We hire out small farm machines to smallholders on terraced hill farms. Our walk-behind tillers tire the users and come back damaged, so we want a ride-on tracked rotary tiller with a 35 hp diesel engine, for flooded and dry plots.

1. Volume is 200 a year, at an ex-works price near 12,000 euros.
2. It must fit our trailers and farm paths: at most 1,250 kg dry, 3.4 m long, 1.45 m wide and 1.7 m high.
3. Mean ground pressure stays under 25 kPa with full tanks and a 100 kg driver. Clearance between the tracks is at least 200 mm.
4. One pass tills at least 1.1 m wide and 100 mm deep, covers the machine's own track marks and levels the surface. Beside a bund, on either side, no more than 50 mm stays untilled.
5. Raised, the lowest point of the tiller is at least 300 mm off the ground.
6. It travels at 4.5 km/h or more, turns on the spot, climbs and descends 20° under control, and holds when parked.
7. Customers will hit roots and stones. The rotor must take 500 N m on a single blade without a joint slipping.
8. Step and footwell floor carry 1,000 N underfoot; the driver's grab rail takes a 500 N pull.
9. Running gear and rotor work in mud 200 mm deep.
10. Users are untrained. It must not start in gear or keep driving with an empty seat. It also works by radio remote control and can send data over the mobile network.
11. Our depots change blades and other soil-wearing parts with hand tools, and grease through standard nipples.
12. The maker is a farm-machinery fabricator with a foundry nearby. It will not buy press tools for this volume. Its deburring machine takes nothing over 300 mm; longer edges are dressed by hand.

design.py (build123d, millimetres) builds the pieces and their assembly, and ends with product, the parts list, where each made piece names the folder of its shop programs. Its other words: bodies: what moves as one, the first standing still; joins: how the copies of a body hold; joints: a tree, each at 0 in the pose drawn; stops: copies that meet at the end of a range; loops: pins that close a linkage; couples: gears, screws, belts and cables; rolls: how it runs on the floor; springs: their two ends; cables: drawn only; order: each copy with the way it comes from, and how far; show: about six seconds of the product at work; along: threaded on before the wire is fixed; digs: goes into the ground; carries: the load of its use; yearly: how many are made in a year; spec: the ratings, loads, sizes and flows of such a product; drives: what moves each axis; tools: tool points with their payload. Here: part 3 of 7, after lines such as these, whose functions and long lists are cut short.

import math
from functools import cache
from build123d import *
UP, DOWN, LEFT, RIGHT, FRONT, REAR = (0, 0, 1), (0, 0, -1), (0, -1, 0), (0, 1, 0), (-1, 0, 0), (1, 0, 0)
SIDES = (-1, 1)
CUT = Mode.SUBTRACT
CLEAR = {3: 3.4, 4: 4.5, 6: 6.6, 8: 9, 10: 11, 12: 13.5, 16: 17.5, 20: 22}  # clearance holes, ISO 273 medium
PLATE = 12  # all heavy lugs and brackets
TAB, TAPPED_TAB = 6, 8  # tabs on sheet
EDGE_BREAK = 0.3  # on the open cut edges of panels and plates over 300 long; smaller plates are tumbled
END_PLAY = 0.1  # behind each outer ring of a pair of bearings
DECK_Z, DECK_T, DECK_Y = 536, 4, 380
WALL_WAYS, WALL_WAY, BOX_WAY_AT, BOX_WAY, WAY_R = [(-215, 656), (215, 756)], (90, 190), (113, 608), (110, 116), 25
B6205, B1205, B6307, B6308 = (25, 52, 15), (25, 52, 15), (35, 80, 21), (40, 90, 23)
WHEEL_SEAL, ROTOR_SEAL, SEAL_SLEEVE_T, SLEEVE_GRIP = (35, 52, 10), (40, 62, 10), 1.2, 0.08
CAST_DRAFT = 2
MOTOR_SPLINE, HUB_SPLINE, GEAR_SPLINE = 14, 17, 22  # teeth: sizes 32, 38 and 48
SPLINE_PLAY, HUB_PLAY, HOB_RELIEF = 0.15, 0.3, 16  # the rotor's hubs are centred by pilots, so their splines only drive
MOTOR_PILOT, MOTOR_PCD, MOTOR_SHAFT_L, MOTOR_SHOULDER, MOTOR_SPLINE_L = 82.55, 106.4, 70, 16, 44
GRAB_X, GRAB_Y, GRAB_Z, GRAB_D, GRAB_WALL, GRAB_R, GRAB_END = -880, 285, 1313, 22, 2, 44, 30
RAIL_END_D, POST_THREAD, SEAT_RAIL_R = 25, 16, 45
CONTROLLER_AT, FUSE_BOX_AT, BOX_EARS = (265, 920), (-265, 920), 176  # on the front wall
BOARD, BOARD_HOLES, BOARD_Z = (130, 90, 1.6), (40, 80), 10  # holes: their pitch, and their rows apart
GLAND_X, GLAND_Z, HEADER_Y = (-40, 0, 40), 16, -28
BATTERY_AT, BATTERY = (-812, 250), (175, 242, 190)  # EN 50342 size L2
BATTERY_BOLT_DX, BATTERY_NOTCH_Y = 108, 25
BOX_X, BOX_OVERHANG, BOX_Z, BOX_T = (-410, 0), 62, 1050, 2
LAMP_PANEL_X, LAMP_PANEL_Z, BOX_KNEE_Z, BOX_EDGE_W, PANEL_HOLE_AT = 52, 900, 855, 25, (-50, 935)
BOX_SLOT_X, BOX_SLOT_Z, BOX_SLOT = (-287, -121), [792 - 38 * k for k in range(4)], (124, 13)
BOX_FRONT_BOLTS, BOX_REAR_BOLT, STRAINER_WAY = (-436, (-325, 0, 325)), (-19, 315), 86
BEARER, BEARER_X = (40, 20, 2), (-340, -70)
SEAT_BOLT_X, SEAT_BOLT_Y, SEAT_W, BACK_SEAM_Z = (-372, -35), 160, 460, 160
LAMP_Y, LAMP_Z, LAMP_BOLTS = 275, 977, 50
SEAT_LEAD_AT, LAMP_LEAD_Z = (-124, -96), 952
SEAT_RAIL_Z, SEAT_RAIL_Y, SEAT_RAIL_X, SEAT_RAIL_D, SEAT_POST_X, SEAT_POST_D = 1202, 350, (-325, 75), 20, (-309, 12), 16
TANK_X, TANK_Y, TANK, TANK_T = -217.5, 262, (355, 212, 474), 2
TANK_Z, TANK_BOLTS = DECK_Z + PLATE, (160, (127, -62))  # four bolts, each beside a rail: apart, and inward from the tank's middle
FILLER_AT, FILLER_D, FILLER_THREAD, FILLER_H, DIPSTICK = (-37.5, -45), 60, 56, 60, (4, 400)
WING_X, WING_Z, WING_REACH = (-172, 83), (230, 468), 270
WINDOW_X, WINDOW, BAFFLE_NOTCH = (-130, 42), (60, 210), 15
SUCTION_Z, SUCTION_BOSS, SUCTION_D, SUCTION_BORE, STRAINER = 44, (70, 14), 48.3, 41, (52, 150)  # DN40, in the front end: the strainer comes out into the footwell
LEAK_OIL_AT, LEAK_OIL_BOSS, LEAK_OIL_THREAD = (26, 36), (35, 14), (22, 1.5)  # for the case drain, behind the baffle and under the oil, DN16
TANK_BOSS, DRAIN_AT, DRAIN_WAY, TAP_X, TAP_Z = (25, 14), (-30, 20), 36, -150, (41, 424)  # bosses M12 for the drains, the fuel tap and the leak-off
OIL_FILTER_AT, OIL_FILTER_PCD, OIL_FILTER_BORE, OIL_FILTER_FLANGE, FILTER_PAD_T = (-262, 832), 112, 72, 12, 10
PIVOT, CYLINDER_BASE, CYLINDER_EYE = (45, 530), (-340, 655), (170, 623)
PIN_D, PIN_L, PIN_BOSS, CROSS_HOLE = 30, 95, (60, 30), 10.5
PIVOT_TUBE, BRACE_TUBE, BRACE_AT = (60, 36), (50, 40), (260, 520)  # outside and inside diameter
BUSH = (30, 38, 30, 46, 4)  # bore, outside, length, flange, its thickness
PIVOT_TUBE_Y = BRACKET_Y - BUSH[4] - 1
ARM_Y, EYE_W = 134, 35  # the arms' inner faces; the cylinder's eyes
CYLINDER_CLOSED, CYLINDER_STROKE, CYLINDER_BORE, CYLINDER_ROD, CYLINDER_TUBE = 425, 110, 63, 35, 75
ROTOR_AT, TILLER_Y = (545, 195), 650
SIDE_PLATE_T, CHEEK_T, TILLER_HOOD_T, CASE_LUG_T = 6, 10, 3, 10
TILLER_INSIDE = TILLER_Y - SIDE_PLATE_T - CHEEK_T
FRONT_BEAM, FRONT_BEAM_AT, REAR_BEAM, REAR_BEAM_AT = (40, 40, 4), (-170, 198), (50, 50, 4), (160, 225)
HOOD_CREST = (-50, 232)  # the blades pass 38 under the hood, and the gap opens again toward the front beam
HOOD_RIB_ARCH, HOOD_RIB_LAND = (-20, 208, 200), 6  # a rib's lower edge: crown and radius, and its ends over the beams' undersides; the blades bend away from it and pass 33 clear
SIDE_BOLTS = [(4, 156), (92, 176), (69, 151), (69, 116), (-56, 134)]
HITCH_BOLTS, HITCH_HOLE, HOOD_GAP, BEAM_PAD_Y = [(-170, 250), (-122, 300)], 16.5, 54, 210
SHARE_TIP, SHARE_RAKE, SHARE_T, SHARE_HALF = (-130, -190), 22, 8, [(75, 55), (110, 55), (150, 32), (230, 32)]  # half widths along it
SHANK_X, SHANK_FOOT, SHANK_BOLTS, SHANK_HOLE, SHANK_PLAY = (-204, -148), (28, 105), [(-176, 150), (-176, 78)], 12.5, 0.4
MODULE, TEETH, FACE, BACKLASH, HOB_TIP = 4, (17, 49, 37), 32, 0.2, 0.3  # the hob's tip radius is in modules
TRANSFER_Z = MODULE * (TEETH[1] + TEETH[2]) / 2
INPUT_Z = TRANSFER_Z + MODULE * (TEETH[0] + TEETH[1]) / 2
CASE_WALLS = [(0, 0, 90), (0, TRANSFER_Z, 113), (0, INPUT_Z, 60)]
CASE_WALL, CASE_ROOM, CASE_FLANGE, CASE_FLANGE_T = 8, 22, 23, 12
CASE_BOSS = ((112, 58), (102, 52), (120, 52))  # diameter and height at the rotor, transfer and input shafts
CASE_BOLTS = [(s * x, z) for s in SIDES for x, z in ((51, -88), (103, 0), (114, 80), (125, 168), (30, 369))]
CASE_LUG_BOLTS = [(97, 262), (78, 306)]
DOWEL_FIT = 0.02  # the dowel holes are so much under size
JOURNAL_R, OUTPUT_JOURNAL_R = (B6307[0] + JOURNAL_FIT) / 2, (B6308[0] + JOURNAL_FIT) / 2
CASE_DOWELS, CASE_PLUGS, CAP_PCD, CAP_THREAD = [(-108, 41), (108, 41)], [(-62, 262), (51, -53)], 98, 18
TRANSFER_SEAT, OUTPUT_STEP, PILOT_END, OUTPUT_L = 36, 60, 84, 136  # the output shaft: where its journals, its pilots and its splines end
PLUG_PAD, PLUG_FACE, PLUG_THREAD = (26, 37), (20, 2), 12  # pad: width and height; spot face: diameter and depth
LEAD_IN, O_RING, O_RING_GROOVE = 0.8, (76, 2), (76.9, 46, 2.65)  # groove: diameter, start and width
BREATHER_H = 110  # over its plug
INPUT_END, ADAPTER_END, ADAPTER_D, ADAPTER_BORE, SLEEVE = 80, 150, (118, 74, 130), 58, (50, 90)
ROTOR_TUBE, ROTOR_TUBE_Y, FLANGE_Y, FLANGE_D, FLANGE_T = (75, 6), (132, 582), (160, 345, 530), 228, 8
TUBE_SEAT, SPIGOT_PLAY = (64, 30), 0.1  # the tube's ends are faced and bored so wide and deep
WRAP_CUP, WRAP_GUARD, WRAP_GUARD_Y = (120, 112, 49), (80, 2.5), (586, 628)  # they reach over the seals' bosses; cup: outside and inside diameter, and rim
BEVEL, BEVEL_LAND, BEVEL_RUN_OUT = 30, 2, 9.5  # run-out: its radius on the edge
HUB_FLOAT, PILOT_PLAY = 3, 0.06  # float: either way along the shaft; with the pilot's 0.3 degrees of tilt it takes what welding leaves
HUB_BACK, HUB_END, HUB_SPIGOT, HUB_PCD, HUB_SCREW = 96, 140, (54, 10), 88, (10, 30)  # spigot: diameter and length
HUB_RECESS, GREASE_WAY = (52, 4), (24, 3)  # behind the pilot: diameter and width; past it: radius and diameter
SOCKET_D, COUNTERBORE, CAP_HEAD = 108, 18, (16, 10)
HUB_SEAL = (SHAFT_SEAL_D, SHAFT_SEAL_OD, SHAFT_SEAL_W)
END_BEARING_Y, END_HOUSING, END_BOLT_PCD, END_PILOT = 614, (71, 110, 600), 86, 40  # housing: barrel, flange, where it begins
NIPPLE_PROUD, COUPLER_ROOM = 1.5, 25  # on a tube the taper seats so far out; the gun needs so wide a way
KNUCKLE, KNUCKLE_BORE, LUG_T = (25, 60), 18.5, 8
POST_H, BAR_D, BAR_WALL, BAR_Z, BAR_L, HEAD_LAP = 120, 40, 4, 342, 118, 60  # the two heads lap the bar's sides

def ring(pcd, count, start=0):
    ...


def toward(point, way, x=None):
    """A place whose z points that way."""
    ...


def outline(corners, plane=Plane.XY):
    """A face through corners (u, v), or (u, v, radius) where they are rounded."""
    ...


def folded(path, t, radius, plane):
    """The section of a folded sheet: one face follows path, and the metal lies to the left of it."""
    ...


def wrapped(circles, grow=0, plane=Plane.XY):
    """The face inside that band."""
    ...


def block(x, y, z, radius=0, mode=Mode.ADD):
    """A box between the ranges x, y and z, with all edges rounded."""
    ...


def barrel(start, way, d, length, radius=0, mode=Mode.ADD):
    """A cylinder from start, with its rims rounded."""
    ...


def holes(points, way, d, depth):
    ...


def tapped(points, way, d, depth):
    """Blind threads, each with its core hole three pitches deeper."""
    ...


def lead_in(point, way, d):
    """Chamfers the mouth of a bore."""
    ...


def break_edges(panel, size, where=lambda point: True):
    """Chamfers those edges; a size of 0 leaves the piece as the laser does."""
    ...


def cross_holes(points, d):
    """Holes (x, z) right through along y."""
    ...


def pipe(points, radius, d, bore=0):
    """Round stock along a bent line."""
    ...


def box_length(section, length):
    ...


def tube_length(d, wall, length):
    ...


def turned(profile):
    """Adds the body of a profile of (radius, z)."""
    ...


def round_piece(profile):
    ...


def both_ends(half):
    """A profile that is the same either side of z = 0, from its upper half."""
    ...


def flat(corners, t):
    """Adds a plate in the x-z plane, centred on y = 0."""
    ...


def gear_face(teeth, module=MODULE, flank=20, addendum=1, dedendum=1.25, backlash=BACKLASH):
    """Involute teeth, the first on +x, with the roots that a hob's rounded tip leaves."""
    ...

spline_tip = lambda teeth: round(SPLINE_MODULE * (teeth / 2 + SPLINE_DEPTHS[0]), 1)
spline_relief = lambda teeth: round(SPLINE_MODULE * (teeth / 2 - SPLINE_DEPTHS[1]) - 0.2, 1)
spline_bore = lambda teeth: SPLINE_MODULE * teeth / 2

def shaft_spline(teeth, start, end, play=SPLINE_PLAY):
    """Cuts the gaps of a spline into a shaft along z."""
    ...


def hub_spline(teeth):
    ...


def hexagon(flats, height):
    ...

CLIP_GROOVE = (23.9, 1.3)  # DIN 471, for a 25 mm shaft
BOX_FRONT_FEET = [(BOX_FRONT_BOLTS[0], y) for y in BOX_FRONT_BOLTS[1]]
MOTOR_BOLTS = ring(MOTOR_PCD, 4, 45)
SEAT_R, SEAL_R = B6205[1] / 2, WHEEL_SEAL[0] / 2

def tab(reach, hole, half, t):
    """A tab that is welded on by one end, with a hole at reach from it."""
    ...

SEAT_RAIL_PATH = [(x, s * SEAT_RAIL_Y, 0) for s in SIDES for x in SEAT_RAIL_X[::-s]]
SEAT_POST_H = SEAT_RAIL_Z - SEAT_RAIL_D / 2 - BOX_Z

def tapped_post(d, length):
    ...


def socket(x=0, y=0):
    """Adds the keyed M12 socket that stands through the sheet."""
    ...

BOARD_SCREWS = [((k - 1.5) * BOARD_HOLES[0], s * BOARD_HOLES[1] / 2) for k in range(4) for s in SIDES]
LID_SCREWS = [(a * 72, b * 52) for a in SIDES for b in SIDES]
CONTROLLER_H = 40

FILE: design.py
def make_controller_box():
    with BuildPart() as box:
        with BuildSketch():
            RectangleRounded(156, 116, 6)
        extrude(amount=CONTROLLER_H)
        block((-98, 98), (-14, 14), (0, 4))
        with BuildSketch(Plane.XY.offset(3)):
            RectangleRounded(136, 96, 2)
        extrude(amount=CONTROLLER_H, mode=CUT)
        for x, y in BOARD_SCREWS:
            barrel((x, y, 0), UP, 7, BOARD_Z)
        for x in GLAND_X:
            barrel((x, -57, GLAND_Z), LEFT, 24, 18, 2)
            holes([(x, -47, GLAND_Z)], LEFT, 8.4, 30)
        holes([(x, y, BOARD_Z) for x, y in BOARD_SCREWS], DOWN, 3, 7)
        holes([(x, y, CONTROLLER_H) for x, y in LID_SCREWS], DOWN, 4, 12)
        holes([(s * BOX_EARS / 2, 0, 0) for s in SIDES], UP, CLEAR[8], 4)
    return box.part


def make_controller_lid():
    with BuildPart() as lid:
        with BuildSketch():
            RectangleRounded(156, 116, 6)
            with Locations(LID_SCREWS):
                Circle(CLEAR[4] / 2, mode=CUT)
        extrude(amount=3)
    return lid.part


def make_controller_board():
    with BuildPart() as board:
        with BuildSketch():
            Rectangle(*BOARD[:2])
            with Locations(BOARD_SCREWS):
                Circle(1.6, mode=CUT)
        extrude(amount=BOARD[2])
    return board.part


def make_fuse_box():
    with BuildPart() as box:
        block((-72, 72), (-50, 50), (0, 52), 6)
        block((-98, 98), (-14, 14), (0, 4))
        barrel((35, 0, 50), UP, 44, 16, 3)  # isolator
        block((30, 40), (-22, 22), (60, 80), 3)
        holes([(s * BOX_EARS / 2, 0, 0) for s in SIDES], UP, CLEAR[8], 4)
    return box.part


BATTERY_LEDGE = 10.5  # hold-down B13
BATTERY_POSTS, TERMINAL_H = [(50, s * (BATTERY[1] / 2 - 30)) for s in SIDES], 26  # plus and minus


def make_battery():
    x, y, z = BATTERY[0] / 2, BATTERY[1] / 2, BATTERY[2]
    with BuildPart() as battery:
        block((-x, x), (-y, y), (0, BATTERY_LEDGE))
        block((8 - x, x - 8), (-y, y), (2, z - 20), 5)
        for s in SIDES:  # notches for the clamps
            block((s * (x - 5), s * x), (BATTERY_NOTCH_Y - 10, BATTERY_NOTCH_Y + 10), (0, BATTERY_LEDGE), mode=CUT)
        for post in BATTERY_POSTS:
            barrel((*post, z - 22), UP, 18, 22)
    return battery.part


def make_terminal():
    """A post clamp under its cover."""
    with BuildPart() as terminal:
        block((-26, 18), (-22, 22), (0, TERMINAL_H), 4)
        holes([(0, 0, 0)], UP, 18, 18)
    return terminal.part


def make_battery_clamp():
    """+x runs to the battery."""
    toe = BATTERY_BOLT_DX - BATTERY[0] / 2
    with BuildPart() as clamp:
        flat([(-13, 0), (toe, 0), (toe, BATTERY_LEDGE), (toe + 7, BATTERY_LEDGE), (toe + 7, BATTERY_LEDGE + 5.5), (-13, BATTERY_LEDGE + 5.5)], 60)
        block((toe, toe + 5), (-10, 10), (0, BATTERY_LEDGE))
        holes([(0, 0, 0)], UP, CLEAR[8], 20)
    return clamp.part


# ---------------------------------------------------------------- seat box; origin: on the deck under its rear foot

BOX = Pos(BOX_X[1], 0, DECK_Z)
BOX_H, BOX_INSIDE = BOX_Z - DECK_Z, DECK_Y - BOX_T
TANKS = [Pos(TANK_X, -TANK_Y, TANK_Z), Pos(TANK_X, TANK_Y, TANK_Z) * Rot(0, 0, 180)]
FILLERS = [tank * Pos(*FILLER_AT, TANK[2]) for tank in TANKS]
SEAT_BOLTS = [(x, s * SEAT_BOLT_Y) for s in SIDES for x in SEAT_BOLT_X]
SEAT_POSTS = [(x, s * SEAT_RAIL_Y) for s in SIDES for x in SEAT_POST_X]

LAMP_SCREWS = [(s * LAMP_Y + a * LAMP_BOLTS / 2, LAMP_Z) for s in SIDES for a in SIDES]


def make_box_side(edge_break=EDGE_BREAK):
    knee, chin = BOX_KNEE_Z - DECK_Z, LAMP_PANEL_Z - DECK_Z
    with BuildPart() as side:
        with BuildSketch(Plane.XZ):
            add(outline([(BOX_X[0], 0), (0, 0, 4), (0, knee, 4), (LAMP_PANEL_X - 6, chin, 4), (BOX_OVERHANG, chin, 8), (BOX_OVERHANG, BOX_H, 4), (BOX_X[0], BOX_H, 4)]))
            with Locations([(x, z - DECK_Z) for x in BOX_SLOT_X for z in BOX_SLOT_Z]):
                SlotOverall(*BOX_SLOT, mode=CUT)
        extrude(amount=BOX_T / 2, both=True)
        break_edges(side, edge_break)
    return side.part


def make_box_edge():
    """The return along a side's rear edge."""
    with BuildPart() as edge:
        with BuildSketch():
            add(outline([(0, 0), (BOX_EDGE_W, 0, 4), (BOX_EDGE_W, BOX_KNEE_Z - DECK_Z - 8, 4), (0, BOX_KNEE_Z - DECK_Z - 8)]))
        extrude(amount=BOX_T / 2, both=True)
    return edge.part


def make_box_top(edge_break=EDGE_BREAK):
    front = BOX_X[0] + 4
    with BuildPart() as top:
        extrude(folded([(BOX_OVERHANG - 2, BOX_H), (front, BOX_H), (front, BOX_T), (BOX_FRONT_BOLTS[0] - 14, BOX_T)], BOX_T, BOX_T, Plane.XZ), BOX_INSIDE, both=True)
        for s in SIDES:  # the foot stops short of the console's sides
            block((BOX_FRONT_BOLTS[0] - 20, front + 6), (s * 345, s * DECK_Y), (-1, 7), mode=CUT)
        holes([(x, y, BOX_H) for x, y in SEAT_BOLTS + SEAT_POSTS], DOWN, CLEAR[8], 5)
        holes([(filler.position.X, filler.position.Y, BOX_H) for filler in FILLERS], DOWN, FILLER_D + 6, 5)
        holes([(x, y, 0) for x, y in BOX_FRONT_FEET], UP, CLEAR[8], BOX_T)
        holes([(*SEAT_LEAD_AT, BOX_H)], DOWN, 12, 5)  # for the seat switch's lead
        with BuildSketch(Plane.YZ.offset(front)):  # hose ways
            with Locations([(s * BOX_WAY_AT[0], BOX_WAY_AT[1] - DECK_Z) for s in SIDES]):
                RectangleRounded(*BOX_WAY, WAY_R)
        extrude(amount=BOX_T, mode=CUT)
        with BuildSketch(Plane.YZ.offset(front + 2 * BOX_T)):  # an arch that goes down over the strainer
            with Locations((-TANK_Y, 0)):
                SlotCenterToCenter(2 * (TANK_Z + SUCTION_Z - DECK_Z), STRAINER_WAY, rotation=90)
        extrude(amount=BOX_FRONT_BOLTS[0] - 30 - front, mode=CUT)
        break_edges(top, edge_break)
    return top.part


BOX_UNDER = BOX_Z - BOX_T  # the underside of the top


def make_lamp_panel(edge_break=EDGE_BREAK):
    chin = LAMP_PANEL_Z - DECK_Z + 2
    with BuildPart() as panel:
        extrude(folded([(LAMP_PANEL_X - 16, chin), (LAMP_PANEL_X, chin), (LAMP_PANEL_X, BOX_UNDER - DECK_Z)], BOX_T, BOX_T, Plane.XZ), BOX_INSIDE, both=True)
        holes([(LAMP_PANEL_X, y, z - DECK_Z) for y, z in LAMP_SCREWS], FRONT, CLEAR[8], BOX_T)
        holes([(LAMP_PANEL_X, s * LAMP_Y, LAMP_LEAD_Z - DECK_Z) for s in SIDES], FRONT, 12, BOX_T)  # for the lamps' sockets
        holes([(LAMP_PANEL_X, PANEL_HOLE_AT[0], PANEL_HOLE_AT[1] - DECK_Z)], FRONT, CLEAR[6], BOX_T)
        break_edges(panel, edge_break)
    return panel.part


def make_seat_bearer():
    return box_length(BEARER, 2 * BOX_INSIDE)


def make_grommet():
    return round_piece([(3.2, 2), (9, 2), (9, 0), (6, 0), (6, -BOX_T), (7.2, -BOX_T), (5.5, -BOX_T - 2.5), (3.2, -BOX_T - 2.5)])


def make_box_tab():
    return tab(BOX_INSIDE - BOX_REAR_BOLT[1], CLEAR[8], 10.5, TAB)


def make_lamp():
    with BuildPart() as lamp:
        with BuildSketch():
            RectangleRounded(100, 92, 18)
        extrude(amount=26)
        add(make_lamp_lens(), mode=CUT)  # its bezel holds the lens
        holes([(s * LAMP_BOLTS / 2, 0, 0) for s in SIDES], UP, 8, 18)
        socket(0, LAMP_LEAD_Z - LAMP_Z)
    return lamp.part


def make_lamp_lens():
    with BuildPart() as lens:
        with BuildSketch(Plane.XY.offset(21)):
            RectangleRounded(92, 84, 15)
        extrude(amount=15)
        fillet(lens.edges().group_by(Axis.Z)[-1], 7)
        with BuildSketch(Plane.XY.offset(21)):
            RectangleRounded(97, 89, 17)
        extrude(amount=2)
    return lens.part


def make_seat_rail():
    with BuildPart() as rail:
        pipe(SEAT_RAIL_PATH, SEAT_RAIL_R, SEAT_RAIL_D, SEAT_RAIL_D - 2 * GRAB_WALL)
    return rail.part


def make_seat_post():
    return tapped_post(SEAT_POST_D, SEAT_POST_H)


BACKREST = toward((20, 0, 166), (math.sin(math.radians(31)), 0, math.cos(math.radians(31))), (math.cos(math.radians(31)), 0, -math.sin(math.radians(31))))


def backrest_face(x, inset):
    y = SEAT_W / 2 - inset
    return outline([(-y, -45 + inset, 30), (y, -45 + inset, 30), (y, 150, 300), (y - 34, 305 - inset, 55), (34 - y, 305 - inset, 55), (-y, 150, 300)], Plane.YZ.offset(x))


def make_seat_frame():
    """Slides, pan, hinges and the back's shell; origin: on the box's top."""
    with BuildPart() as frame:
        for s in SIDES:
            block((-386, -15), (s * SEAT_BOLT_Y - 18, s * SEAT_BOLT_Y + 18), (0, 42))
            extrude(outline([(-120, 40, 10), (35, 40, 25), (30, 130, 30), (62, 205, 12), (35, 222, 12), (-25, 125, 30), (-120, 82, 10)], Plane.XZ.offset(-s * (SEAT_W / 2 + 4))), 4, both=True)
            barrel((-8, s * (SEAT_W / 2 + 4), 98), (0, s, 0), 72, 12, 3)
            for x, z, length in ((-95, 62, 9), (-8, 98, 16), (42, 198, 9)):  # screw heads on the hinge, and on the shell
                barrel((x, s * (SEAT_W / 2 + 4), z), (0, s, 0), 16, length, 2)
            for y, z in ((100, 235), (150, 20)):
                barrel((BACKREST * Pos(-2, s * y, z)).position, Plane(BACKREST).x_dir, 14, 6, 2)
        block((-365, 20), (-SEAT_W / 2 - 2, SEAT_W / 2 + 2), (40, 54), 4)
        add(BACKREST * Solid.extrude(backrest_face(-10, -1), (10, 0, 0)))
        holes([(x, y, 0) for x, y in SEAT_BOLTS], UP, 8, 18)
    return frame.part


def make_seat_cushion():
    with BuildPart() as cushion:
        with BuildSketch(Plane.XY.offset(54)):
            with Locations((-180, 0)):
                RectangleRounded(410, SEAT_W - 2, 60)
        extrude(amount=80)
        fillet(cushion.edges().group_by(Axis.Z)[-1], 32)
        fillet(cushion.edges().group_by(Axis.Z)[0], 10)
        with BuildSketch(Plane.XY.offset(88)):  # the cover's seam
            with Locations((-180, 0)):
                RectangleRounded(420, SEAT_W + 8, 65)
                RectangleRounded(406, SEAT_W - 6, 58, mode=CUT)
        extrude(amount=3, mode=CUT)
    return cushion.part


def make_back_cushion():
    with BuildPart() as cushion:
        extrude(backrest_face(-10, 1), -62)
        fillet(cushion.edges().group_by(Axis.X)[0], 24)
        block((-100, 0), (-300, 300), (-60, -22), mode=CUT)
        with BuildSketch(Plane.YZ.offset(-42)):  # the cover's seam
            add(backrest_face(0, -4).moved(Plane.YZ.location.inverse()))
            add(backrest_face(0, 3).moved(Plane.YZ.location.inverse()), mode=CUT)
        extrude(amount=3, mode=CUT)
        with BuildSketch(Plane.XY.offset(BACK_SEAM_Z)):  # and one across it
            half = SEAT_W / 2 - 4
            add(outline([(-80, -SEAT_W), (-10, -SEAT_W), (-10, SEAT_W), (-80, SEAT_W)]))
            add(outline([(-70, -half, 22), (0, -half), (0, half), (-70, half, 22)]), mode=CUT)
        extrude(amount=3, mode=CUT)
    return cushion.part


def make_lap_belt():
    with BuildPart() as belt:
        extrude(folded([(-236, 72), (-125, -32), (-20, -82), (70, -60), (125, 5), (236, 62)], 36, 30, Plane.YZ.offset(BOX_OVERHANG + 2)), 3)
        for s in SIDES:
            block((20, BOX_OVERHANG + 4), (s * (SEAT_W / 2 - 3), s * SEAT_W / 2), (58, 92))
        block((BOX_OVERHANG + 3, BOX_OVERHANG + 22), (-125, -70), (-48, -4), 5)  # buckle and tongue, and the free end
        block((BOX_OVERHANG + 3, BOX_OVERHANG + 9), (100, 145), (5, 48), 2)
        block((BOX_OVERHANG + 3, BOX_OVERHANG + 6), (140, 176), (-105, 40))
    return belt.part


TANK_WALL_Y = TANK[1] / 2  # the inner side, which faces the cylinder


def tank_shell():
    """Adds bottom, inner side and top; origin: the middle of the tank's underside."""
    x, y, z = TANK[0] / 2, TANK_WALL_Y, TANK[2]
    extrude(folded([(-y, 0), (y, 0), (y, z), (-y, z)], TANK_T, TANK_T, Plane.YZ), x, both=True)
    holes([(*FILLER_AT, z)], DOWN, FILLER_D - 10, TANK_T)
    holes([(*DRAIN_AT, 0)], UP, CLEAR[12], TANK_T)


def make_oil_tank_shell(edge_break=EDGE_BREAK):
    with BuildPart() as shell:
        tank_shell()
        holes([(LEAK_OIL_AT[0], TANK_WALL_Y, LEAK_OIL_AT[1])], LEFT, LEAK_OIL_THREAD[0] + 1, TANK_T)
        with BuildSketch(Plane.XZ.offset(-TANK_WALL_Y)):
            with Locations([(x, sum(WING_Z) / 2) for x in WINDOW_X]):
                RectangleRounded(*WINDOW, 10)
        extrude(amount=TANK_T, mode=CUT)
        break_edges(shell, edge_break)
    return shell.part


def make_fuel_tank_shell():
    with BuildPart() as shell:
        tank_shell()
        holes([(TAP_X, TANK_WALL_Y, z) for z in TAP_Z], LEFT, CLEAR[12], TANK_T)
    return shell.part


WING = TANKS[0] * Pos(sum(WING_X) / 2, TANK_WALL_Y, sum(WING_Z) / 2)
WING_HALF = [(high - low) / 2 for low, high in (WING_X, WING_Z)]


def make_wing_side():
    """Two of these angles make the wing's tube; origin: its middle on the tank's wall."""
    x, z = WING_HALF
    with BuildPart() as side:
        extrude(folded([(-x, z - TANK_T), (-x, -z), (x, -z)], TANK_T, TANK_T, Plane.XZ), WING_REACH - TANK_T, dir=RIGHT)
    return side.part


def make_wing_end():
    x, z = WING_HALF
    with BuildPart() as end:
        flat([(-x, -z, 2 * TANK_T), (x, -z), (x, z, 2 * TANK_T), (-x, z)], TANK_T)
    return end.part


def make_baffle():
    """Its cut corners let the return side drain and breathe."""
    y, low, high, notch = TANK_WALL_Y - TANK_T, TANK_T + 0.3, TANK[2] - TANK_T - 0.3, BAFFLE_NOTCH
    side = lambda u, way: [(u - way * notch, low), (u, low + notch), (u, high - notch), (u - way * notch, high)][::way]
    with BuildPart() as baffle:
        extrude(outline(side(y - 0.3, 1) + side(-y, -1), Plane.YZ), TANK_T)
    return baffle.part


def tank_tub():
    """Adds the outer side and both ends."""
    x, y, z = TANK[0] / 2, TANK[1] / 2, TANK[2]
    extrude(folded([(-x, y), (-x, -y), (x, -y), (x, y)], TANK_T, TANK_T, Plane.XY), z)
    extrude(outline([(-y - 1, TANK_T), (y - TANK_T, TANK_T, TANK_T), (y - TANK_T, z - TANK_T, TANK_T), (-y - 1, z - TANK_T)], Plane.YZ), x + 1, both=True, mode=Mode.INTERSECT)


def make_fuel_tank_tub():
    with BuildPart() as tub:
        tank_tub()
    return tub.part


def make_oil_tank_tub():
    with BuildPart() as tub:
        tank_tub()
        holes([(TANK[0] / 2, OIL_FILTER_AT[0] + TANK_Y, OIL_FILTER_AT[1] - TANK_Z)], FRONT, OIL_FILTER_BORE, TANK_T)
        holes([(-TANK[0] / 2, 0, SUCTION_Z)], REAR, FILLER_THREAD + 1, TANK_T)
    return tub.part


def make_tank_foot():
    inner, outer = TANK_BOLTS[1][0] + 16, 10 - TANK_WALL_Y
    with BuildPart() as foot:
        with BuildSketch():
            add(outline([(-20, outer, 6), (20, outer, 6), (20, inner, 6), (-20, inner, 6)]))
            with Locations([(0, y) for y in TANK_BOLTS[1]]):
                Circle(5, mode=CUT)
        extrude(amount=-PLATE)
    return foot.part


def make_tank_boss():
    return tube_length(TANK_BOSS[0], (TANK_BOSS[0] - 12) / 2, TANK_BOSS[1])


def make_suction_boss():
    return tube_length(SUCTION_BOSS[0], (SUCTION_BOSS[0] - FILLER_THREAD) / 2, SUCTION_BOSS[1])


def make_leak_oil_boss():
    return tube_length(LEAK_OIL_BOSS[0], (LEAK_OIL_BOSS[0] - LEAK_OIL_THREAD[0]) / 2, LEAK_OIL_BOSS[1])


STRAINER_PATH, TAIL_END, LEAK_OIL_END = [(0, 0, 0), (0, 0, 45), (56, 0, 45)], (34, 0, 22), (33, 0, 34)


def make_leak_oil_elbow():
    """Its lock nut lets it be aimed; origin: on the boss."""
    x, _, z = LEAK_OIL_END
    with BuildPart() as elbow:
        barrel((0, 0, 0), DOWN, LEAK_OIL_THREAD[0], PLUG_THREAD)
        add(hexagon(27, 9))
        barrel((0, 0, 9), UP, 24, z + 3, 4)
        barrel((0, 0, z), REAR, 22, x)
        barrel(LEAK_OIL_END, FRONT, 26, 14)
        holes([(0, 0, -PLUG_THREAD)], UP, 15, PLUG_THREAD + z + 8)
        holes([(0, 0, z)], REAR, 14, x)
    return elbow.part


def make_strainer():
    """It screws in from outside, and its elbow swivels. Origin: on the boss; the cage is drawn without its mesh."""
    with BuildPart() as strainer:
        add(hexagon(65, 12))
        barrel((0, 0, 0), DOWN, FILLER_THREAD, SUCTION_BOSS[1])
        barrel((0, 0, 0), DOWN, *STRAINER)
        holes([(0, 0, 12)], DOWN, SUCTION_BORE + 3, STRAINER[1] + 8)
        block((-30, 30), (-21, 21), (-30, 10 - STRAINER[1]), mode=CUT)
        pipe(STRAINER_PATH, 32, SUCTION_D, SUCTION_BORE)
    return strainer.part


def hose_tail():
    """Adds a barbed elbow for 6 mm hose; origin: on the boss."""
    x, _, z = TAIL_END
    barrel((0, 0, 0), DOWN, 12, PLUG_THREAD)
    add(hexagon(17, 8))
    barrel((0, 0, 8), UP, 16, z, 2)
    barrel((0, 0, z), REAR, 7, x)
    for k in range(3):
        add(Solid.make_cone(4.2, 3.5, 5, Plane((x - 6 * k - 5, 0, z), z_dir=REAR)))
    holes([(0, 0, -PLUG_THREAD)], UP, 6, PLUG_THREAD + z + 3)
    holes([(0, 0, z)], REAR, 5.5, x)


def make_hose_tail():
    with BuildPart() as tail:
        hose_tail()
    return tail.part


def make_fuel_tap():
    with BuildPart() as tap:
        hose_tail()
        block((-30, 6), (-4, 4), (TAIL_END[2] + 7, TAIL_END[2] + 19), 2)
    return tap.part


FILLER_PROFILE = [(FILLER_D / 2 - 5, 0), (FILLER_D / 2, 0), (FILLER_D / 2, FILLER_H - 24), (FILLER_THREAD / 2 - 1.5, FILLER_H - 24), (FILLER_THREAD / 2 - 1.5, FILLER_H - 20), (FILLER_THREAD / 2, FILLER_H - 20),
                  (FILLER_THREAD / 2, FILLER_H - 1.5), (FILLER_THREAD / 2 - 1.5, FILLER_H), (FILLER_D / 2 - 5, FILLER_H)]


def make_filler_neck():
    return round_piece(FILLER_PROFILE)


def make_filler_cap():
    with BuildPart() as cap:
        turned([(0, 0), (FILLER_THREAD / 2, 0), (FILLER_THREAD / 2, -22), (35, -22), (35, 14, 5), (0, 14)])
        barrel((0, 0, 0), DOWN, *DIPSTICK)
        holes([(x, y, -16) for x, y in ring(74, 12)], UP, 8, 30)
    return cap.part


OIL_FILTER_BOLTS = ring(OIL_FILTER_PCD, 3, 30)


def make_filter_pad():
    with BuildPart() as pad:
        with BuildSketch():
            Circle(OIL_FILTER_PCD / 2 + 18)
            Circle(OIL_FILTER_BORE / 2, mode=CUT)
            with Locations(OIL_FILTER_BOLTS):
                Circle(4, mode=CUT)
        extrude(amount=FILTER_PAD_T)
    return pad.part


def make_oil_filter():
    with BuildPart() as head:
        extrude(wrapped([(x, y, 12) for x, y in OIL_FILTER_BOLTS]), OIL_FILTER_FLANGE)
        turned([(0, -170), (34, -170), (34, 0), (44, 0), (44, 55), (52, 66), (52, 88), (0, 88)])
        barrel((30, -20, 38), (0.8, -0.6, 0), 36, 36)
        holes([(x, y, 0) for x, y in OIL_FILTER_BOLTS], UP, CLEAR[8], OIL_FILTER_FLANGE)
    return head.part


def make_oil_filter_cap():
    with BuildPart() as cap:
        barrel((0, 0, 88), UP, 104, 22, 3)
        for x, y in ring(98, 6, 30):
            barrel((x, y, 88), UP, 20, 20, 3)
        barrel((0, 0, 105), UP, 44, 22, 5)
    return cap.part


# ---------------------------------------------------------------- lift frame; origin: the pivot's middle

LIFT = Pos(PIVOT[0], 0, PIVOT[1])
TILLER = Pos(ROTOR_AT[0], 0, ROTOR_AT[1])
from_pivot = lambda x, z: (x - PIVOT[0], z - PIVOT[1])
ARM_BOLTS = [from_pivot(ROTOR_AT[0] + x, ROTOR_AT[1] + z) for x, z in HITCH_BOLTS]
BUSH_DEPTH = BUSH[2] - BUSH[4] + 1
PIVOT_TUBE_PROFILE = both_ends([(PIVOT_TUBE[1] / 2, PIVOT_TUBE_Y - BUSH_DEPTH), (BUSH[1] / 2, PIVOT_TUBE_Y - BUSH_DEPTH), (BUSH[1] / 2, PIVOT_TUBE_Y - 1), (BUSH[1] / 2 + 0.5, PIVOT_TUBE_Y), (PIVOT_TUBE[0] / 2, PIVOT_TUBE_Y)])
BRACE_L = 2 * (ARM_Y + PLATE + 10)


def make_pivot_tube():
    return round_piece(PIVOT_TUBE_PROFILE)


def make_brace_tube():
    with BuildPart() as tube:
        add(tube_length(BRACE_TUBE[0], (BRACE_TUBE[0] - BRACE_TUBE[1]) / 2, BRACE_L))
        chamfer(tube.edges().filter_by(GeomType.CIRCLE), EDGE_BREAK)
    return tube.part


def tube_plug(d, bore):
    head, r = d / 2 - 0.5, bore / 2 + 0.1
    return round_piece([(0, 4), (head, 4, 2), (head, 0), (r, 0), (r, -12), (r - 1.5, -14), (r - 3, -14), (r - 3, 0), (0, 0)])


def make_lift_arm(edge_break=EDGE_BREAK):
    (front, low), (rear, high) = ARM_BOLTS
    with BuildPart() as arm:
        flat([(-46, -46, 44), (240, -62, 80), (front - 16, low - 26, 20), (front + 12, low - 26, 26), (rear + 26, high - 12, 26), (rear + 26, high + 22, 20), (265, 56, 60), (-46, 46, 44)], PLATE)
        cross_holes([(0, 0)], PIVOT_TUBE[0] + 0.2)
        cross_holes([from_pivot(*BRACE_AT)], BRACE_TUBE[0] + 0.2)
        cross_holes(ARM_BOLTS, HITCH_HOLE)
        break_edges(arm, edge_break)
    return arm.part


def make_tower():
    x, z = from_pivot(*CYLINDER_EYE)
    with BuildPart() as tower:
        flat([(10, -26), (245, -55, 25), (272, -25, 25), (210, z + 38, 15), (x - 30, z + 38, 30), (x - 45, z, 40), (10, 26)], PLATE)
        cross_holes([(0, 0)], PIVOT_TUBE[0] + 0.2)
        cross_holes([from_pivot(*BRACE_AT)], BRACE_TUBE[0] + 0.2)
        cross_holes([(x, z)], PIN_D + 0.3)
    return tower.part


def cylinder_eye(x, way):
    barrel((x, -EYE_W / 2, 0), RIGHT, 60, EYE_W)
    block((x, x + way * 40), (-EYE_W / 2, EYE_W / 2), (-24, 24))
    barrel((x, 0, 28), UP, 11, 12)  # grease nipple
    barrel((x, 0, 38), UP, 6.5, 12, 2)
    cross_holes([(x, 0)], PIN_D + 0.2)


CYLINDER_PORTS = (66, 312)
PISTON_X = CYLINDER_PORTS[1] - CYLINDER_STROKE - 50  # when closed; the sensor lies behind it


def make_cylinder_barrel():
    with BuildPart() as piece:
        barrel((38, 0, 0), REAR, CYLINDER_TUBE, CYLINDER_CLOSED - 84, 2)
        for x in CYLINDER_PORTS:
            barrel((x, 0, 0), UP, 25, 48)
        block((100, 170), (-22, 22), (30, 70), 3)  # holding valve
        holes([(PISTON_X, 0, 0)], REAR, CYLINDER_BORE, CYLINDER_STROKE + 50)
        holes([(PISTON_X, 0, 0)], REAR, CYLINDER_ROD + 0.1, CYLINDER_CLOSED)
        cylinder_eye(0, 1)
    return piece.part


def make_cylinder_rod():
    with BuildPart() as rod:
        barrel((PISTON_X, 0, 0), REAR, CYLINDER_BORE - 0.1, 50)
        barrel((PISTON_X, 0, 0), REAR, CYLINDER_ROD, CYLINDER_CLOSED - 32 - PISTON_X)
        cylinder_eye(CYLINDER_CLOSED, -1)
    return rod.part


# ---------------------------------------------------------------- tiller frame; origin: the rotor's axis

FRONT_BEAM_TOP, REAR_BEAM_TOP = FRONT_BEAM_AT[1] + FRONT_BEAM[1] / 2, REAR_BEAM_AT[1] + REAR_BEAM[1] / 2
FRONT_BEAM_BACK, REAR_BEAM_FRONT, REAR_BEAM_BACK = FRONT_BEAM_AT[0] + FRONT_BEAM[0] / 2, REAR_BEAM_AT[0] - REAR_BEAM[0] / 2, REAR_BEAM_AT[0] + REAR_BEAM[0] / 2
TILLER_HOOD_W = TILLER_INSIDE - HOOD_GAP
END_BOLTS = ring(END_BOLT_PCD, 3, 90)
POST_TOP = REAR_BEAM_TOP + POST_H
TILLER_HOOD_PATH = [(FRONT_BEAM_BACK + 0.75, FRONT_BEAM_TOP - 10), HOOD_CREST, (REAR_BEAM_FRONT, REAR_BEAM_TOP - 14)]


def make_front_beam():
    return box_length(FRONT_BEAM, 2 * TILLER_INSIDE)


def make_rear_beam():
    return box_length(REAR_BEAM, 2 * TILLER_INSIDE)


def make_cheek(edge_break=EDGE_BREAK):
    with BuildPart() as cheek:
        flat([(-192, 220, 5), (-192, 172, 10), (-150, 98, 10), (150, 98, 10), (187, 196, 5), (187, 252, 5), (130, 252, 20), (-55, 240, 60)], CHEEK_T)
        cross_holes(SIDE_BOLTS, 10)
        cross_holes([FRONT_BEAM_AT, REAR_BEAM_AT], 10.5)  # vents
        break_edges(cheek, edge_break)
    return cheek.part


def make_side_plate(edge_break=EDGE_BREAK):
    with BuildPart() as plate:
        flat([(-182, 194, 5), (-156, 19, 20), (-50, -42, 30), (41, -56, 30), (133, 13, 20), (211, 64, 15), (190, 164, 30), (184, 252, 5)], SIDE_PLATE_T)
        cross_holes(SIDE_BOLTS + END_BOLTS, CLEAR[10])
        cross_holes([(0, 0)], END_PILOT + 0.4)
        break_edges(plate, edge_break)
    return plate.part


def make_tiller_hood(edge_break=EDGE_BREAK):
    with BuildPart() as hood:
        extrude(folded(TILLER_HOOD_PATH, TILLER_HOOD_T, 6, Plane.XZ), TILLER_HOOD_W / 2, both=True)
        break_edges(hood, edge_break)
    return hood.part


def make_hitch_plate():
    """Its foot lies on the front beam and runs on up the hood."""
    (_, low), (x, high) = HITCH_BOLTS
    front, (x0, z0), (x1, z1) = FRONT_BEAM_AT[0] - FRONT_BEAM[0] / 2, *TILLER_HOOD_PATH[:2]
    slope, heel = (z1 - z0) / (x1 - x0), -84
    z0 += TILLER_HOOD_T * math.hypot(1, slope)
    with BuildPart() as plate:
        flat([(front, FRONT_BEAM_TOP), (x0 + (FRONT_BEAM_TOP - z0) / slope, FRONT_BEAM_TOP), (heel, z0 + slope * (heel - x0)), (x + 26, high + 24, 22), (x - 14, high + 24, 22), (front - 8, low + 12, 22)], PLATE)
        cross_holes(HITCH_BOLTS, HITCH_HOLE)
    return plate.part


def make_hood_rib():
    """Under the hood, in the hitch plate's plane: it carries the rear beam."""
    (x, z), crest, rear = TILLER_HOOD_PATH
    front = FRONT_BEAM_BACK, z + (FRONT_BEAM_BACK - x) * (crest[1] - z) / (crest[0] - x)
    with BuildPart() as rib:
        flat([(*front, 3), (*crest, 10), (*rear, 3), (rear[0], REAR_BEAM_TOP - REAR_BEAM[1] + HOOD_RIB_LAND), HOOD_RIB_ARCH, (front[0], FRONT_BEAM_TOP - FRONT_BEAM[1] + HOOD_RIB_LAND)], PLATE)
    return rib.part


LUG_FOOT, LUG_TOP = (105, FRONT_BEAM_TOP), CASE_LUG_BOLTS[1][1] + 16


def case_lug(corners, side):
    with BuildPart() as lug:
        flat([(side * c[0], *c[1:]) for c in [(*LUG_FOOT, 4), *corners, (66, LUG_TOP, 4), (66, LUG_TOP - 15, 4)]], CASE_LUG_T)
        cross_holes([(side * x, z) for x, z in CASE_LUG_BOLTS], CLEAR[10])
    return lug.part


def make_front_case_lug():
    return case_lug([(-FRONT_BEAM_BACK + FRONT_BEAM[0] - 6, FRONT_BEAM_TOP), (94, LUG_TOP, 10)], -1)


def make_rear_case_lug():
    return case_lug([(REAR_BEAM_FRONT, LUG_FOOT[1]), (REAR_BEAM_FRONT, LUG_TOP)], 1)


def make_beam_pad():
    with BuildPart() as pad:
        with BuildSketch():
            RectangleRounded(120, REAR_BEAM[1] - 8, 4)
        extrude(amount=LUG_T)
    return pad.part


SHARE = Pos(SHARE_TIP[0], 0, SHARE_TIP[1]) * Rot(0, -SHARE_RAKE, 0)
FRONT_BEAM_UNDER, SHARE_LUG_Y = FRONT_BEAM_AT[1] - FRONT_BEAM[1] / 2, (PLATE + SHANK_PLAY + LUG_T) / 2


def share_blank():
    """Origin: under its point; x runs to the tail."""
    with BuildPart() as blank:
        extrude(outline([(0, 0), *((x, -y, 10) for x, y in SHARE_HALF), *((x, y, 10) for x, y in SHARE_HALF[::-1])]), SHARE_T)
    return blank.part


def make_share():
    (x, y), run = SHARE_HALF[0], (SHARE_T + 1 - BEVEL_LAND) / math.tan(math.radians(BEVEL))
    with BuildPart() as share:
        add(share_blank())
        for s in SIDES:
            edge = Plane((0, 0, 0), x_dir=(y, -s * x, 0), z_dir=(-s * x, -y, 0))
            extrude(outline([(-1, BEVEL_LAND - math.tan(math.radians(BEVEL))), (run, SHARE_T + 1), (-1, SHARE_T + 1)], edge), 2 * x, both=True, mode=CUT)
    return share.part


def make_share_shank(edge_break=EDGE_BREAK):
    (front, rear), top = SHANK_X, FRONT_BEAM_UNDER - 4
    toe, heel = ((foot.X, foot.Z) for foot in ((SHARE * Pos(x, 0, SHARE_T)).position for x in SHANK_FOOT))
    with BuildPart() as shank:
        flat([(front, top, 8), (front, -80, 90), toe, heel, (rear, -40, 110), (rear, top, 8)], PLATE)
        cross_holes(SHANK_BOLTS, SHANK_HOLE)
        break_edges(shank, edge_break)
    return shank.part


def make_share_lug():
    front, low = FRONT_BEAM_BACK - FRONT_BEAM[0], SHANK_BOLTS[1][1] - 22
    with BuildPart() as lug:
        flat([(FRONT_BEAM_BACK, FRONT_BEAM_UNDER), (front, FRONT_BEAM_UNDER), (front, FRONT_BEAM_TOP - 6), (front - 18, FRONT_BEAM_TOP - 6, 10), (front - 18, low, 15), (FRONT_BEAM_BACK, low, 15)], LUG_T)
        cross_holes(SHANK_BOLTS, SHANK_HOLE)
    return lug.part


# ---------------------------------------------------------------- gear case and rotor

CASE_DEPTH = CASE_ROOM + CASE_WALL
CASE_SHAFTS = (0, TRANSFER_Z, INPUT_Z)
CASE_HOLES = CASE_BOLTS + [(s * x, z) for s in SIDES for x, z in CASE_LUG_BOLTS]
CAP_BOLTS = ring(CAP_PCD, 4, 0)
TRANSFER_RECESS = (62, 1.5)  # clears the inner ring
CASE_SEAL_Z = CASE_BOSS[0][1] - ROTOR_SEAL[2] - LEAD_IN
INNER_MOUTHS = [(y, bearing[1]) for y, bearing in zip(CASE_SHAFTS, (B6308, B6307, B6307))]
OUTER_MOUTHS = [(0, CASE_BOSS[0][1], ROTOR_SEAL[1]), (INPUT_Z, CASE_BOSS[2][1], B6307[1])]


def case_band(grow, below=0):
    """The walls' outline at the joint."""
    return wrapped([*CASE_WALLS, CASE_WALLS[1]], grow + below * math.tan(math.radians(CAST_DRAFT)), Plane.XY.offset(-below))


def case_hollow(stock=0):
    with BuildPart() as hollow:
        extrude(case_band(-CASE_WALL, stock), CASE_ROOM + stock, taper=CAST_DRAFT)
        fillet(hollow.edges().group_by(Axis.Z)[-1], 3)
    return hollow.part


def case_casting(stock=0):
    """One half, its joint on z = 0 and the input at +y; stock is left on the joint and the bosses."""
    hollow = case_hollow(stock)
    with BuildPart() as case:
        extrude(case_band(CASE_FLANGE, stock), CASE_FLANGE_T + stock, taper=CAST_DRAFT)
        extrude(case_band(0), CASE_DEPTH, taper=CAST_DRAFT)
        fillet(case.faces().filter_by(Plane.XY).sort_by(Axis.Z)[1].inner_wires()[0].edges(), 2)
        for y, (d, height) in zip(CASE_SHAFTS, CASE_BOSS):
            extrude(Face(Wire.make_circle(d / 2 - 1.5, Plane((0, y, CASE_ROOM)))), height + stock - CASE_ROOM, taper=CAST_DRAFT)
        fillet([wire.edge() for wire in case.faces().filter_by(Plane.XY).sort_by(Axis.Z)[2].inner_wires().sort_by(Axis.Y)[:2]], 3)
        for (x, y), shaft in zip(CASE_PLUGS, (INPUT_Z, 0)):  # the plugs' pads run into the nearest boss; the pattern's small fillets are left off there
            extrude(wrapped([(x, y, PLUG_PAD[0] / 2), (x / 2, (y + shaft) / 2, PLUG_PAD[0] / 2)], 0, Plane.XY.offset(CASE_ROOM)), PLUG_PAD[1] - CASE_ROOM, taper=CAST_DRAFT)
        add(hollow, mode=CUT)
    return case.part


def make_case_half():
    with BuildPart() as case:
        add(case_casting())
        holes([(0, 0, 0)], UP, B6308[1], CASE_ROOM + B6308[2] + END_PLAY)
        holes([(0, 0, 0)], UP, ROTOR_SEAL[1], 100)
        holes([(0, TRANSFER_Z, 0)], UP, B6307[1], CASE_ROOM + B6307[2] + END_PLAY)
        holes([(0, TRANSFER_Z, 0)], UP, TRANSFER_RECESS[0], CASE_ROOM + B6307[2] + TRANSFER_RECESS[1])
        holes([(0, INPUT_Z, 0)], UP, B6307[1], 100)
        holes([(x, y, 0) for x, y in CASE_HOLES], UP, CLEAR[10], CASE_FLANGE_T)
        holes([(x, y, 0) for x, y in CASE_DOWELS], UP, 8 - DOWEL_FIT, CASE_FLANGE_T)
        holes([(x, y, 0) for x, y in CASE_PLUGS], UP, 12, PLUG_PAD[1])
        holes([(x, y, PLUG_PAD[1]) for x, y in CASE_PLUGS], DOWN, *PLUG_FACE)
        for y, d in INNER_MOUTHS:
            lead_in((0, y, CASE_ROOM), UP, d)
        for y, z, d in OUTER_MOUTHS:
            lead_in((0, y, z), DOWN, d)
        tapped([(x, INPUT_Z + y, CASE_BOSS[2][1]) for x, y in CAP_BOLTS], DOWN, 8, CAP_THREAD)
    return case.part


def gear_profile(teeth, bore, hub):
    """The blank: a solid disc and its hub."""
    tip = MODULE * (teeth / 2 + 1)
    return both_ends([(bore / 2, CASE_ROOM - 1), (bore / 2 + 1, CASE_ROOM), (hub / 2, CASE_ROOM), (hub / 2, FACE / 2 + 2), (hub / 2 + 2, FACE / 2), (tip, FACE / 2)])

TRANSFER_BLANK, ROTOR_GEAR_BLANK = gear_profile(TEETH[1], TRANSFER_SEAT, 46), gear_profile(TEETH[2], 2 * spline_bore(GEAR_SPLINE), 56)
JOURNAL_END = CASE_ROOM + B6307[2]
INPUT_SPLINE, OUTPUT_SPLINE = (1 - INPUT_END, -JOURNAL_END - HOB_RELIEF), (PILOT_END + HOB_RELIEF, OUTPUT_L)
PILOT_R = (HUB_SEAL[0] - PILOT_PLAY) / 2
PINION_BLANK = [(0, JOURNAL_END), (16.5, JOURNAL_END), (JOURNAL_R, JOURNAL_END - 1), (JOURNAL_R, CASE_ROOM), (22, CASE_ROOM), (22, FACE / 2 + 3), (24, FACE / 2 + 1), (MODULE * (TEETH[0] / 2 + 1), FACE / 2 + 1),
                (MODULE * (TEETH[0] / 2 + 1), -FACE / 2 - 1), (24, -FACE / 2 - 1), (22, -FACE / 2 - 3), (22, -CASE_ROOM), (JOURNAL_R, -CASE_ROOM), (JOURNAL_R, -JOURNAL_END), (spline_relief(MOTOR_SPLINE), -JOURNAL_END),
                (spline_relief(MOTOR_SPLINE), INPUT_SPLINE[1]), (spline_tip(MOTOR_SPLINE), INPUT_SPLINE[1]), (spline_tip(MOTOR_SPLINE), INPUT_SPLINE[0] + 1), (spline_tip(MOTOR_SPLINE) - 1, INPUT_SPLINE[0]), (0, INPUT_SPLINE[0])]
TRANSFER_SHAFT_PROFILE = both_ends([(0, JOURNAL_END), (16.5, JOURNAL_END), (JOURNAL_R, JOURNAL_END - 1), (JOURNAL_R, CASE_ROOM - 1), (TRANSFER_SEAT / 2 + 0.02, CASE_ROOM - 3)])
OUTPUT_PROFILE = both_ends([(0, OUTPUT_L), (spline_tip(HUB_SPLINE) - 1, OUTPUT_L), (spline_tip(HUB_SPLINE), OUTPUT_L - 1), (spline_tip(HUB_SPLINE), OUTPUT_SPLINE[0]), (spline_relief(HUB_SPLINE), OUTPUT_SPLINE[0]),
                            (spline_relief(HUB_SPLINE), PILOT_END), (spline_tip(HUB_SPLINE), PILOT_END), (PILOT_R, PILOT_END - 2.5), (PILOT_R, OUTPUT_STEP), (OUTPUT_JOURNAL_R, OUTPUT_STEP), (OUTPUT_JOURNAL_R, CASE_ROOM),
                            (spline_tip(GEAR_SPLINE) - 0.5, CASE_ROOM), (spline_tip(GEAR_SPLINE), CASE_ROOM - 1)])


def hobbed(blank, teeth):
    turned(blank)
    with BuildSketch() as gaps:
        Circle(MODULE * (teeth / 2 + 2))
        add(gear_face(teeth), mode=CUT)
    extrude(gaps.sketch, FACE, both=True, mode=CUT)


def make_pinion():
    with BuildPart() as pinion:
        hobbed(PINION_BLANK, TEETH[0])
        shaft_spline(MOTOR_SPLINE, INPUT_SPLINE[0] - 1, INPUT_SPLINE[1] + 1)
    return pinion.part


def make_transfer_gear():
    with BuildPart() as gear:
        hobbed(TRANSFER_BLANK, TEETH[1])
    return gear.part


def make_rotor_gear():
    with BuildPart() as gear:
        hobbed(ROTOR_GEAR_BLANK, TEETH[2])
        hub_spline(GEAR_SPLINE)
    return gear.part


def make_transfer_shaft():
    return round_piece(TRANSFER_SHAFT_PROFILE)


def make_output_shaft():
    with BuildPart() as shaft:
        turned(OUTPUT_PROFILE)
        shaft_spline(GEAR_SPLINE, -CASE_ROOM - 1, CASE_ROOM + 1)
        for s in SIDES:
            shaft_spline(HUB_SPLINE, s * (OUTPUT_SPLINE[0] - 1), s * (OUTPUT_SPLINE[1] + 1), HUB_PLAY)
    return shaft.part


BOSS_Y, SPIGOT_R, CAP_T = CASE_BOSS[2][1], B6307[1] / 2 - 0.04, 10
GROOVE = [(r, O_RING_GROOVE[1] + dz) for r, dz in ((SPIGOT_R, 0), (O_RING_GROOVE[0] / 2, 0), (O_RING_GROOVE[0] / 2, O_RING_GROOVE[2]), (SPIGOT_R, O_RING_GROOVE[2]))]
CAP_PROFILE = [(0, BOSS_Y + CAP_T), (ADAPTER_D[0] / 2 - 1, BOSS_Y + CAP_T), (ADAPTER_D[0] / 2, BOSS_Y + CAP_T - 1), (ADAPTER_D[0] / 2, BOSS_Y), (SPIGOT_R, BOSS_Y), *GROOVE[::-1], (SPIGOT_R, JOURNAL_END + 1.1), (SPIGOT_R - 1, JOURNAL_END + 0.1),
               (34, JOURNAL_END + 0.1), (34, JOURNAL_END + 4), (0, JOURNAL_END + 4)]
ADAPTER_PROFILE = [(ADAPTER_BORE / 2, JOURNAL_END + 3), (34, JOURNAL_END + 3), (34, JOURNAL_END + 0.1), (SPIGOT_R - 1, JOURNAL_END + 0.1), (SPIGOT_R, JOURNAL_END + 1.1), *GROOVE, (SPIGOT_R, BOSS_Y), (ADAPTER_D[0] / 2, BOSS_Y), (ADAPTER_D[0] / 2, BOSS_Y + CAP_T), (ADAPTER_D[1] / 2, BOSS_Y + CAP_T),
                   (ADAPTER_D[1] / 2, ADAPTER_END - 14), (ADAPTER_D[2] / 2, ADAPTER_END - 14), (ADAPTER_D[2] / 2, ADAPTER_END), (MOTOR_PILOT / 2 + 0.525, ADAPTER_END), (MOTOR_PILOT / 2 + 0.025, ADAPTER_END - 0.5),
                   (MOTOR_PILOT / 2 + 0.025, ADAPTER_END - 7), (ADAPTER_BORE / 2, ADAPTER_END - 7)]
SLEEVE_BORE = spline_bore(MOTOR_SPLINE)
SLEEVE_PROFILE = [(SLEEVE_BORE, 1), (SLEEVE_BORE + 1, 0), (SLEEVE[0] / 2 - 3, 0), (SLEEVE[0] / 2, 3), (SLEEVE[0] / 2, SLEEVE[1] - 1), (SLEEVE[0] / 2 - 1, SLEEVE[1]), (SLEEVE_BORE + 1, SLEEVE[1]), (SLEEVE_BORE, SLEEVE[1] - 1)]


def make_bearing_cap():
    with BuildPart() as cap:
        turned(CAP_PROFILE)
        holes([(x, y, BOSS_Y) for x, y in CAP_BOLTS], UP, CLEAR[8], CAP_T)
    return cap.part


def make_motor_adapter():
    with BuildPart() as adapter:
        turned(ADAPTER_PROFILE)
        holes([(x, y, BOSS_Y) for x, y in CAP_BOLTS], UP, CLEAR[8], CAP_T)
        holes([(x, y, ADAPTER_END) for x, y in MOTOR_BOLTS], DOWN, CLEAR[12], 14)
    return adapter.part


def make_sleeve():
    with BuildPart() as sleeve:
        turned(SLEEVE_PROFILE)
        hub_spline(MOTOR_SPLINE)
    return sleeve.part


def make_oil_plug():
    with BuildPart() as plug:
        add(hexagon(17, 8))
        barrel((0, 0, 0), DOWN, 12, PLUG_THREAD)
    return plug.part


def make_breather():
    """An elbow and riser that stands along +x."""
    with BuildPart() as breather:
        barrel((0, 0, 0), DOWN, 12, PLUG_THREAD)
        add(hexagon(17, 8))
        pipe([(0, 0, 4), (0, 0, 36), (BREATHER_H - 26, 0, 36)], 16, 12)
        barrel((BREATHER_H, 0, 36), FRONT, 40, 32, 9)
    return breather.part


TUBE_R, TUBE_BORE, TUBE_L = ROTOR_TUBE[0] / 2, ROTOR_TUBE[0] / 2 - ROTOR_TUBE[1], ROTOR_TUBE_Y[1] - ROTOR_TUBE_Y[0]
TUBE_SPIGOT, HUB_BORE, STUB_R = (TUBE_SEAT[0] - SPIGOT_PLAY) / 2, spline_bore(HUB_SPLINE), WRAP_GUARD[0] / 2 - WRAP_GUARD[1] - 0.15
ROTOR_TUBE_PROFILE = [(r, z + TUBE_L / 2) for r, z in both_ends([(TUBE_BORE, TUBE_L / 2 - TUBE_SEAT[1]), (TUBE_SEAT[0] / 2, TUBE_L / 2 - TUBE_SEAT[1]), (TUBE_SEAT[0] / 2, TUBE_L / 2), (TUBE_R, TUBE_L / 2)])]
HUB_FACE, HUB_R, SPIGOT_R, NOSE_R = OUTPUT_STEP + HUB_FLOAT, WRAP_CUP[0] / 2, (HUB_SPIGOT[0] - PILOT_PLAY) / 2, HUB_SPIGOT[0] / 2 - 1  # the nose leaves the grease a way round it
HUB_SEAL_Y, HUB_SPLINE_Y, SOCKET_BACK, SOCKET_FLOOR = HUB_FACE + 0.5 + HUB_SEAL[2], PILOT_END + HUB_RECESS[1], HUB_BACK + PLATE, HUB_END + 2
HUB_LAND, HUB_SCREWS, HUB_SCREW_SEAT = (HUB_SEAL_Y + 1.5, PILOT_END), ring(HUB_PCD, 6, 30), SOCKET_BACK - HUB_SCREW[1]
ROTOR_HUB_PROFILE = [(HUB_SEAL[1] / 2 + 0.3, HUB_FACE), (WRAP_CUP[1] / 2, HUB_FACE), (WRAP_CUP[1] / 2, WRAP_CUP[2]), (HUB_R, WRAP_CUP[2]), (HUB_R, HUB_BACK - 2), (HUB_R - 2, HUB_BACK), (SPIGOT_R, HUB_BACK),
                     (SPIGOT_R, HUB_BACK + HUB_SPIGOT[1]), (NOSE_R, HUB_BACK + HUB_SPIGOT[1] + 2), (NOSE_R, HUB_END - 1), (NOSE_R - 1, HUB_END), (HUB_BORE, HUB_END), (HUB_BORE, HUB_SPLINE_Y + 1), (HUB_BORE + 1, HUB_SPLINE_Y),
                     (HUB_RECESS[0] / 2, HUB_SPLINE_Y), (HUB_RECESS[0] / 2, HUB_LAND[1]), (HUB_SEAL[0] / 2, HUB_LAND[1]), (HUB_SEAL[0] / 2, HUB_LAND[0] + 0.5), (HUB_SEAL[0] / 2 + 0.5, HUB_LAND[0]), (HUB_SEAL[1] / 2 - 4, HUB_LAND[0]),
                     (HUB_SEAL[1] / 2 - 4, HUB_SEAL_Y), (HUB_SEAL[1] / 2, HUB_SEAL_Y), (HUB_SEAL[1] / 2, HUB_FACE + 1)]
SOCKET_NIPPLE_Y = SOCKET_BACK + COUPLER_ROOM / 2 + 0.5
ROTOR_SOCKET_PROFILE = [(HUB_SPIGOT[0] / 2 + 0.5, HUB_BACK), (SOCKET_D / 2, HUB_BACK), (SOCKET_D / 2, SOCKET_BACK), (TUBE_R + 1, SOCKET_BACK), (TUBE_R, SOCKET_BACK + 1), (TUBE_R, ROTOR_TUBE_Y[0]), (TUBE_SPIGOT, ROTOR_TUBE_Y[0]),
                        (TUBE_SPIGOT, SOCKET_FLOOR + 7), (TUBE_SPIGOT - 1, SOCKET_FLOOR + 8), (0, SOCKET_FLOOR + 8), (0, SOCKET_FLOOR), (HUB_SPIGOT[0] / 2, SOCKET_FLOOR), (HUB_SPIGOT[0] / 2, HUB_BACK + 0.5)]
END_CLIP_Y, END_SEAL_Y, STUB_FACE = END_BEARING_Y + B1205[2], END_HOUSING[2] + 1, END_HOUSING[2] - 3
END_FACE, END_WEB_R, PLATE_INSIDE = END_CLIP_Y + 4, 22, TILLER_Y - SIDE_PLATE_T
ROTOR_STUB_PROFILE = [(0, END_FACE), (11.5, END_FACE), (12.5, END_FACE - 1), (12.5, END_CLIP_Y + CLIP_GROOVE[1]), (CLIP_GROOVE[0] / 2, END_CLIP_Y + CLIP_GROOVE[1]), (CLIP_GROOVE[0] / 2, END_CLIP_Y), (12.5, END_CLIP_Y),
                      (12.5, END_BEARING_Y), (SEAL_R - 1, END_BEARING_Y), (SEAL_R, END_BEARING_Y - 2), (SEAL_R, END_SEAL_Y), (21, END_SEAL_Y), (21, STUB_FACE), (STUB_R - 1, STUB_FACE), (STUB_R, STUB_FACE - 1),
                      (STUB_R, ROTOR_TUBE_Y[1]), (TUBE_SPIGOT, ROTOR_TUBE_Y[1]), (TUBE_SPIGOT, ROTOR_TUBE_Y[1] - 14), (TUBE_SPIGOT - 1, ROTOR_TUBE_Y[1] - 15), (0, ROTOR_TUBE_Y[1] - 15)]
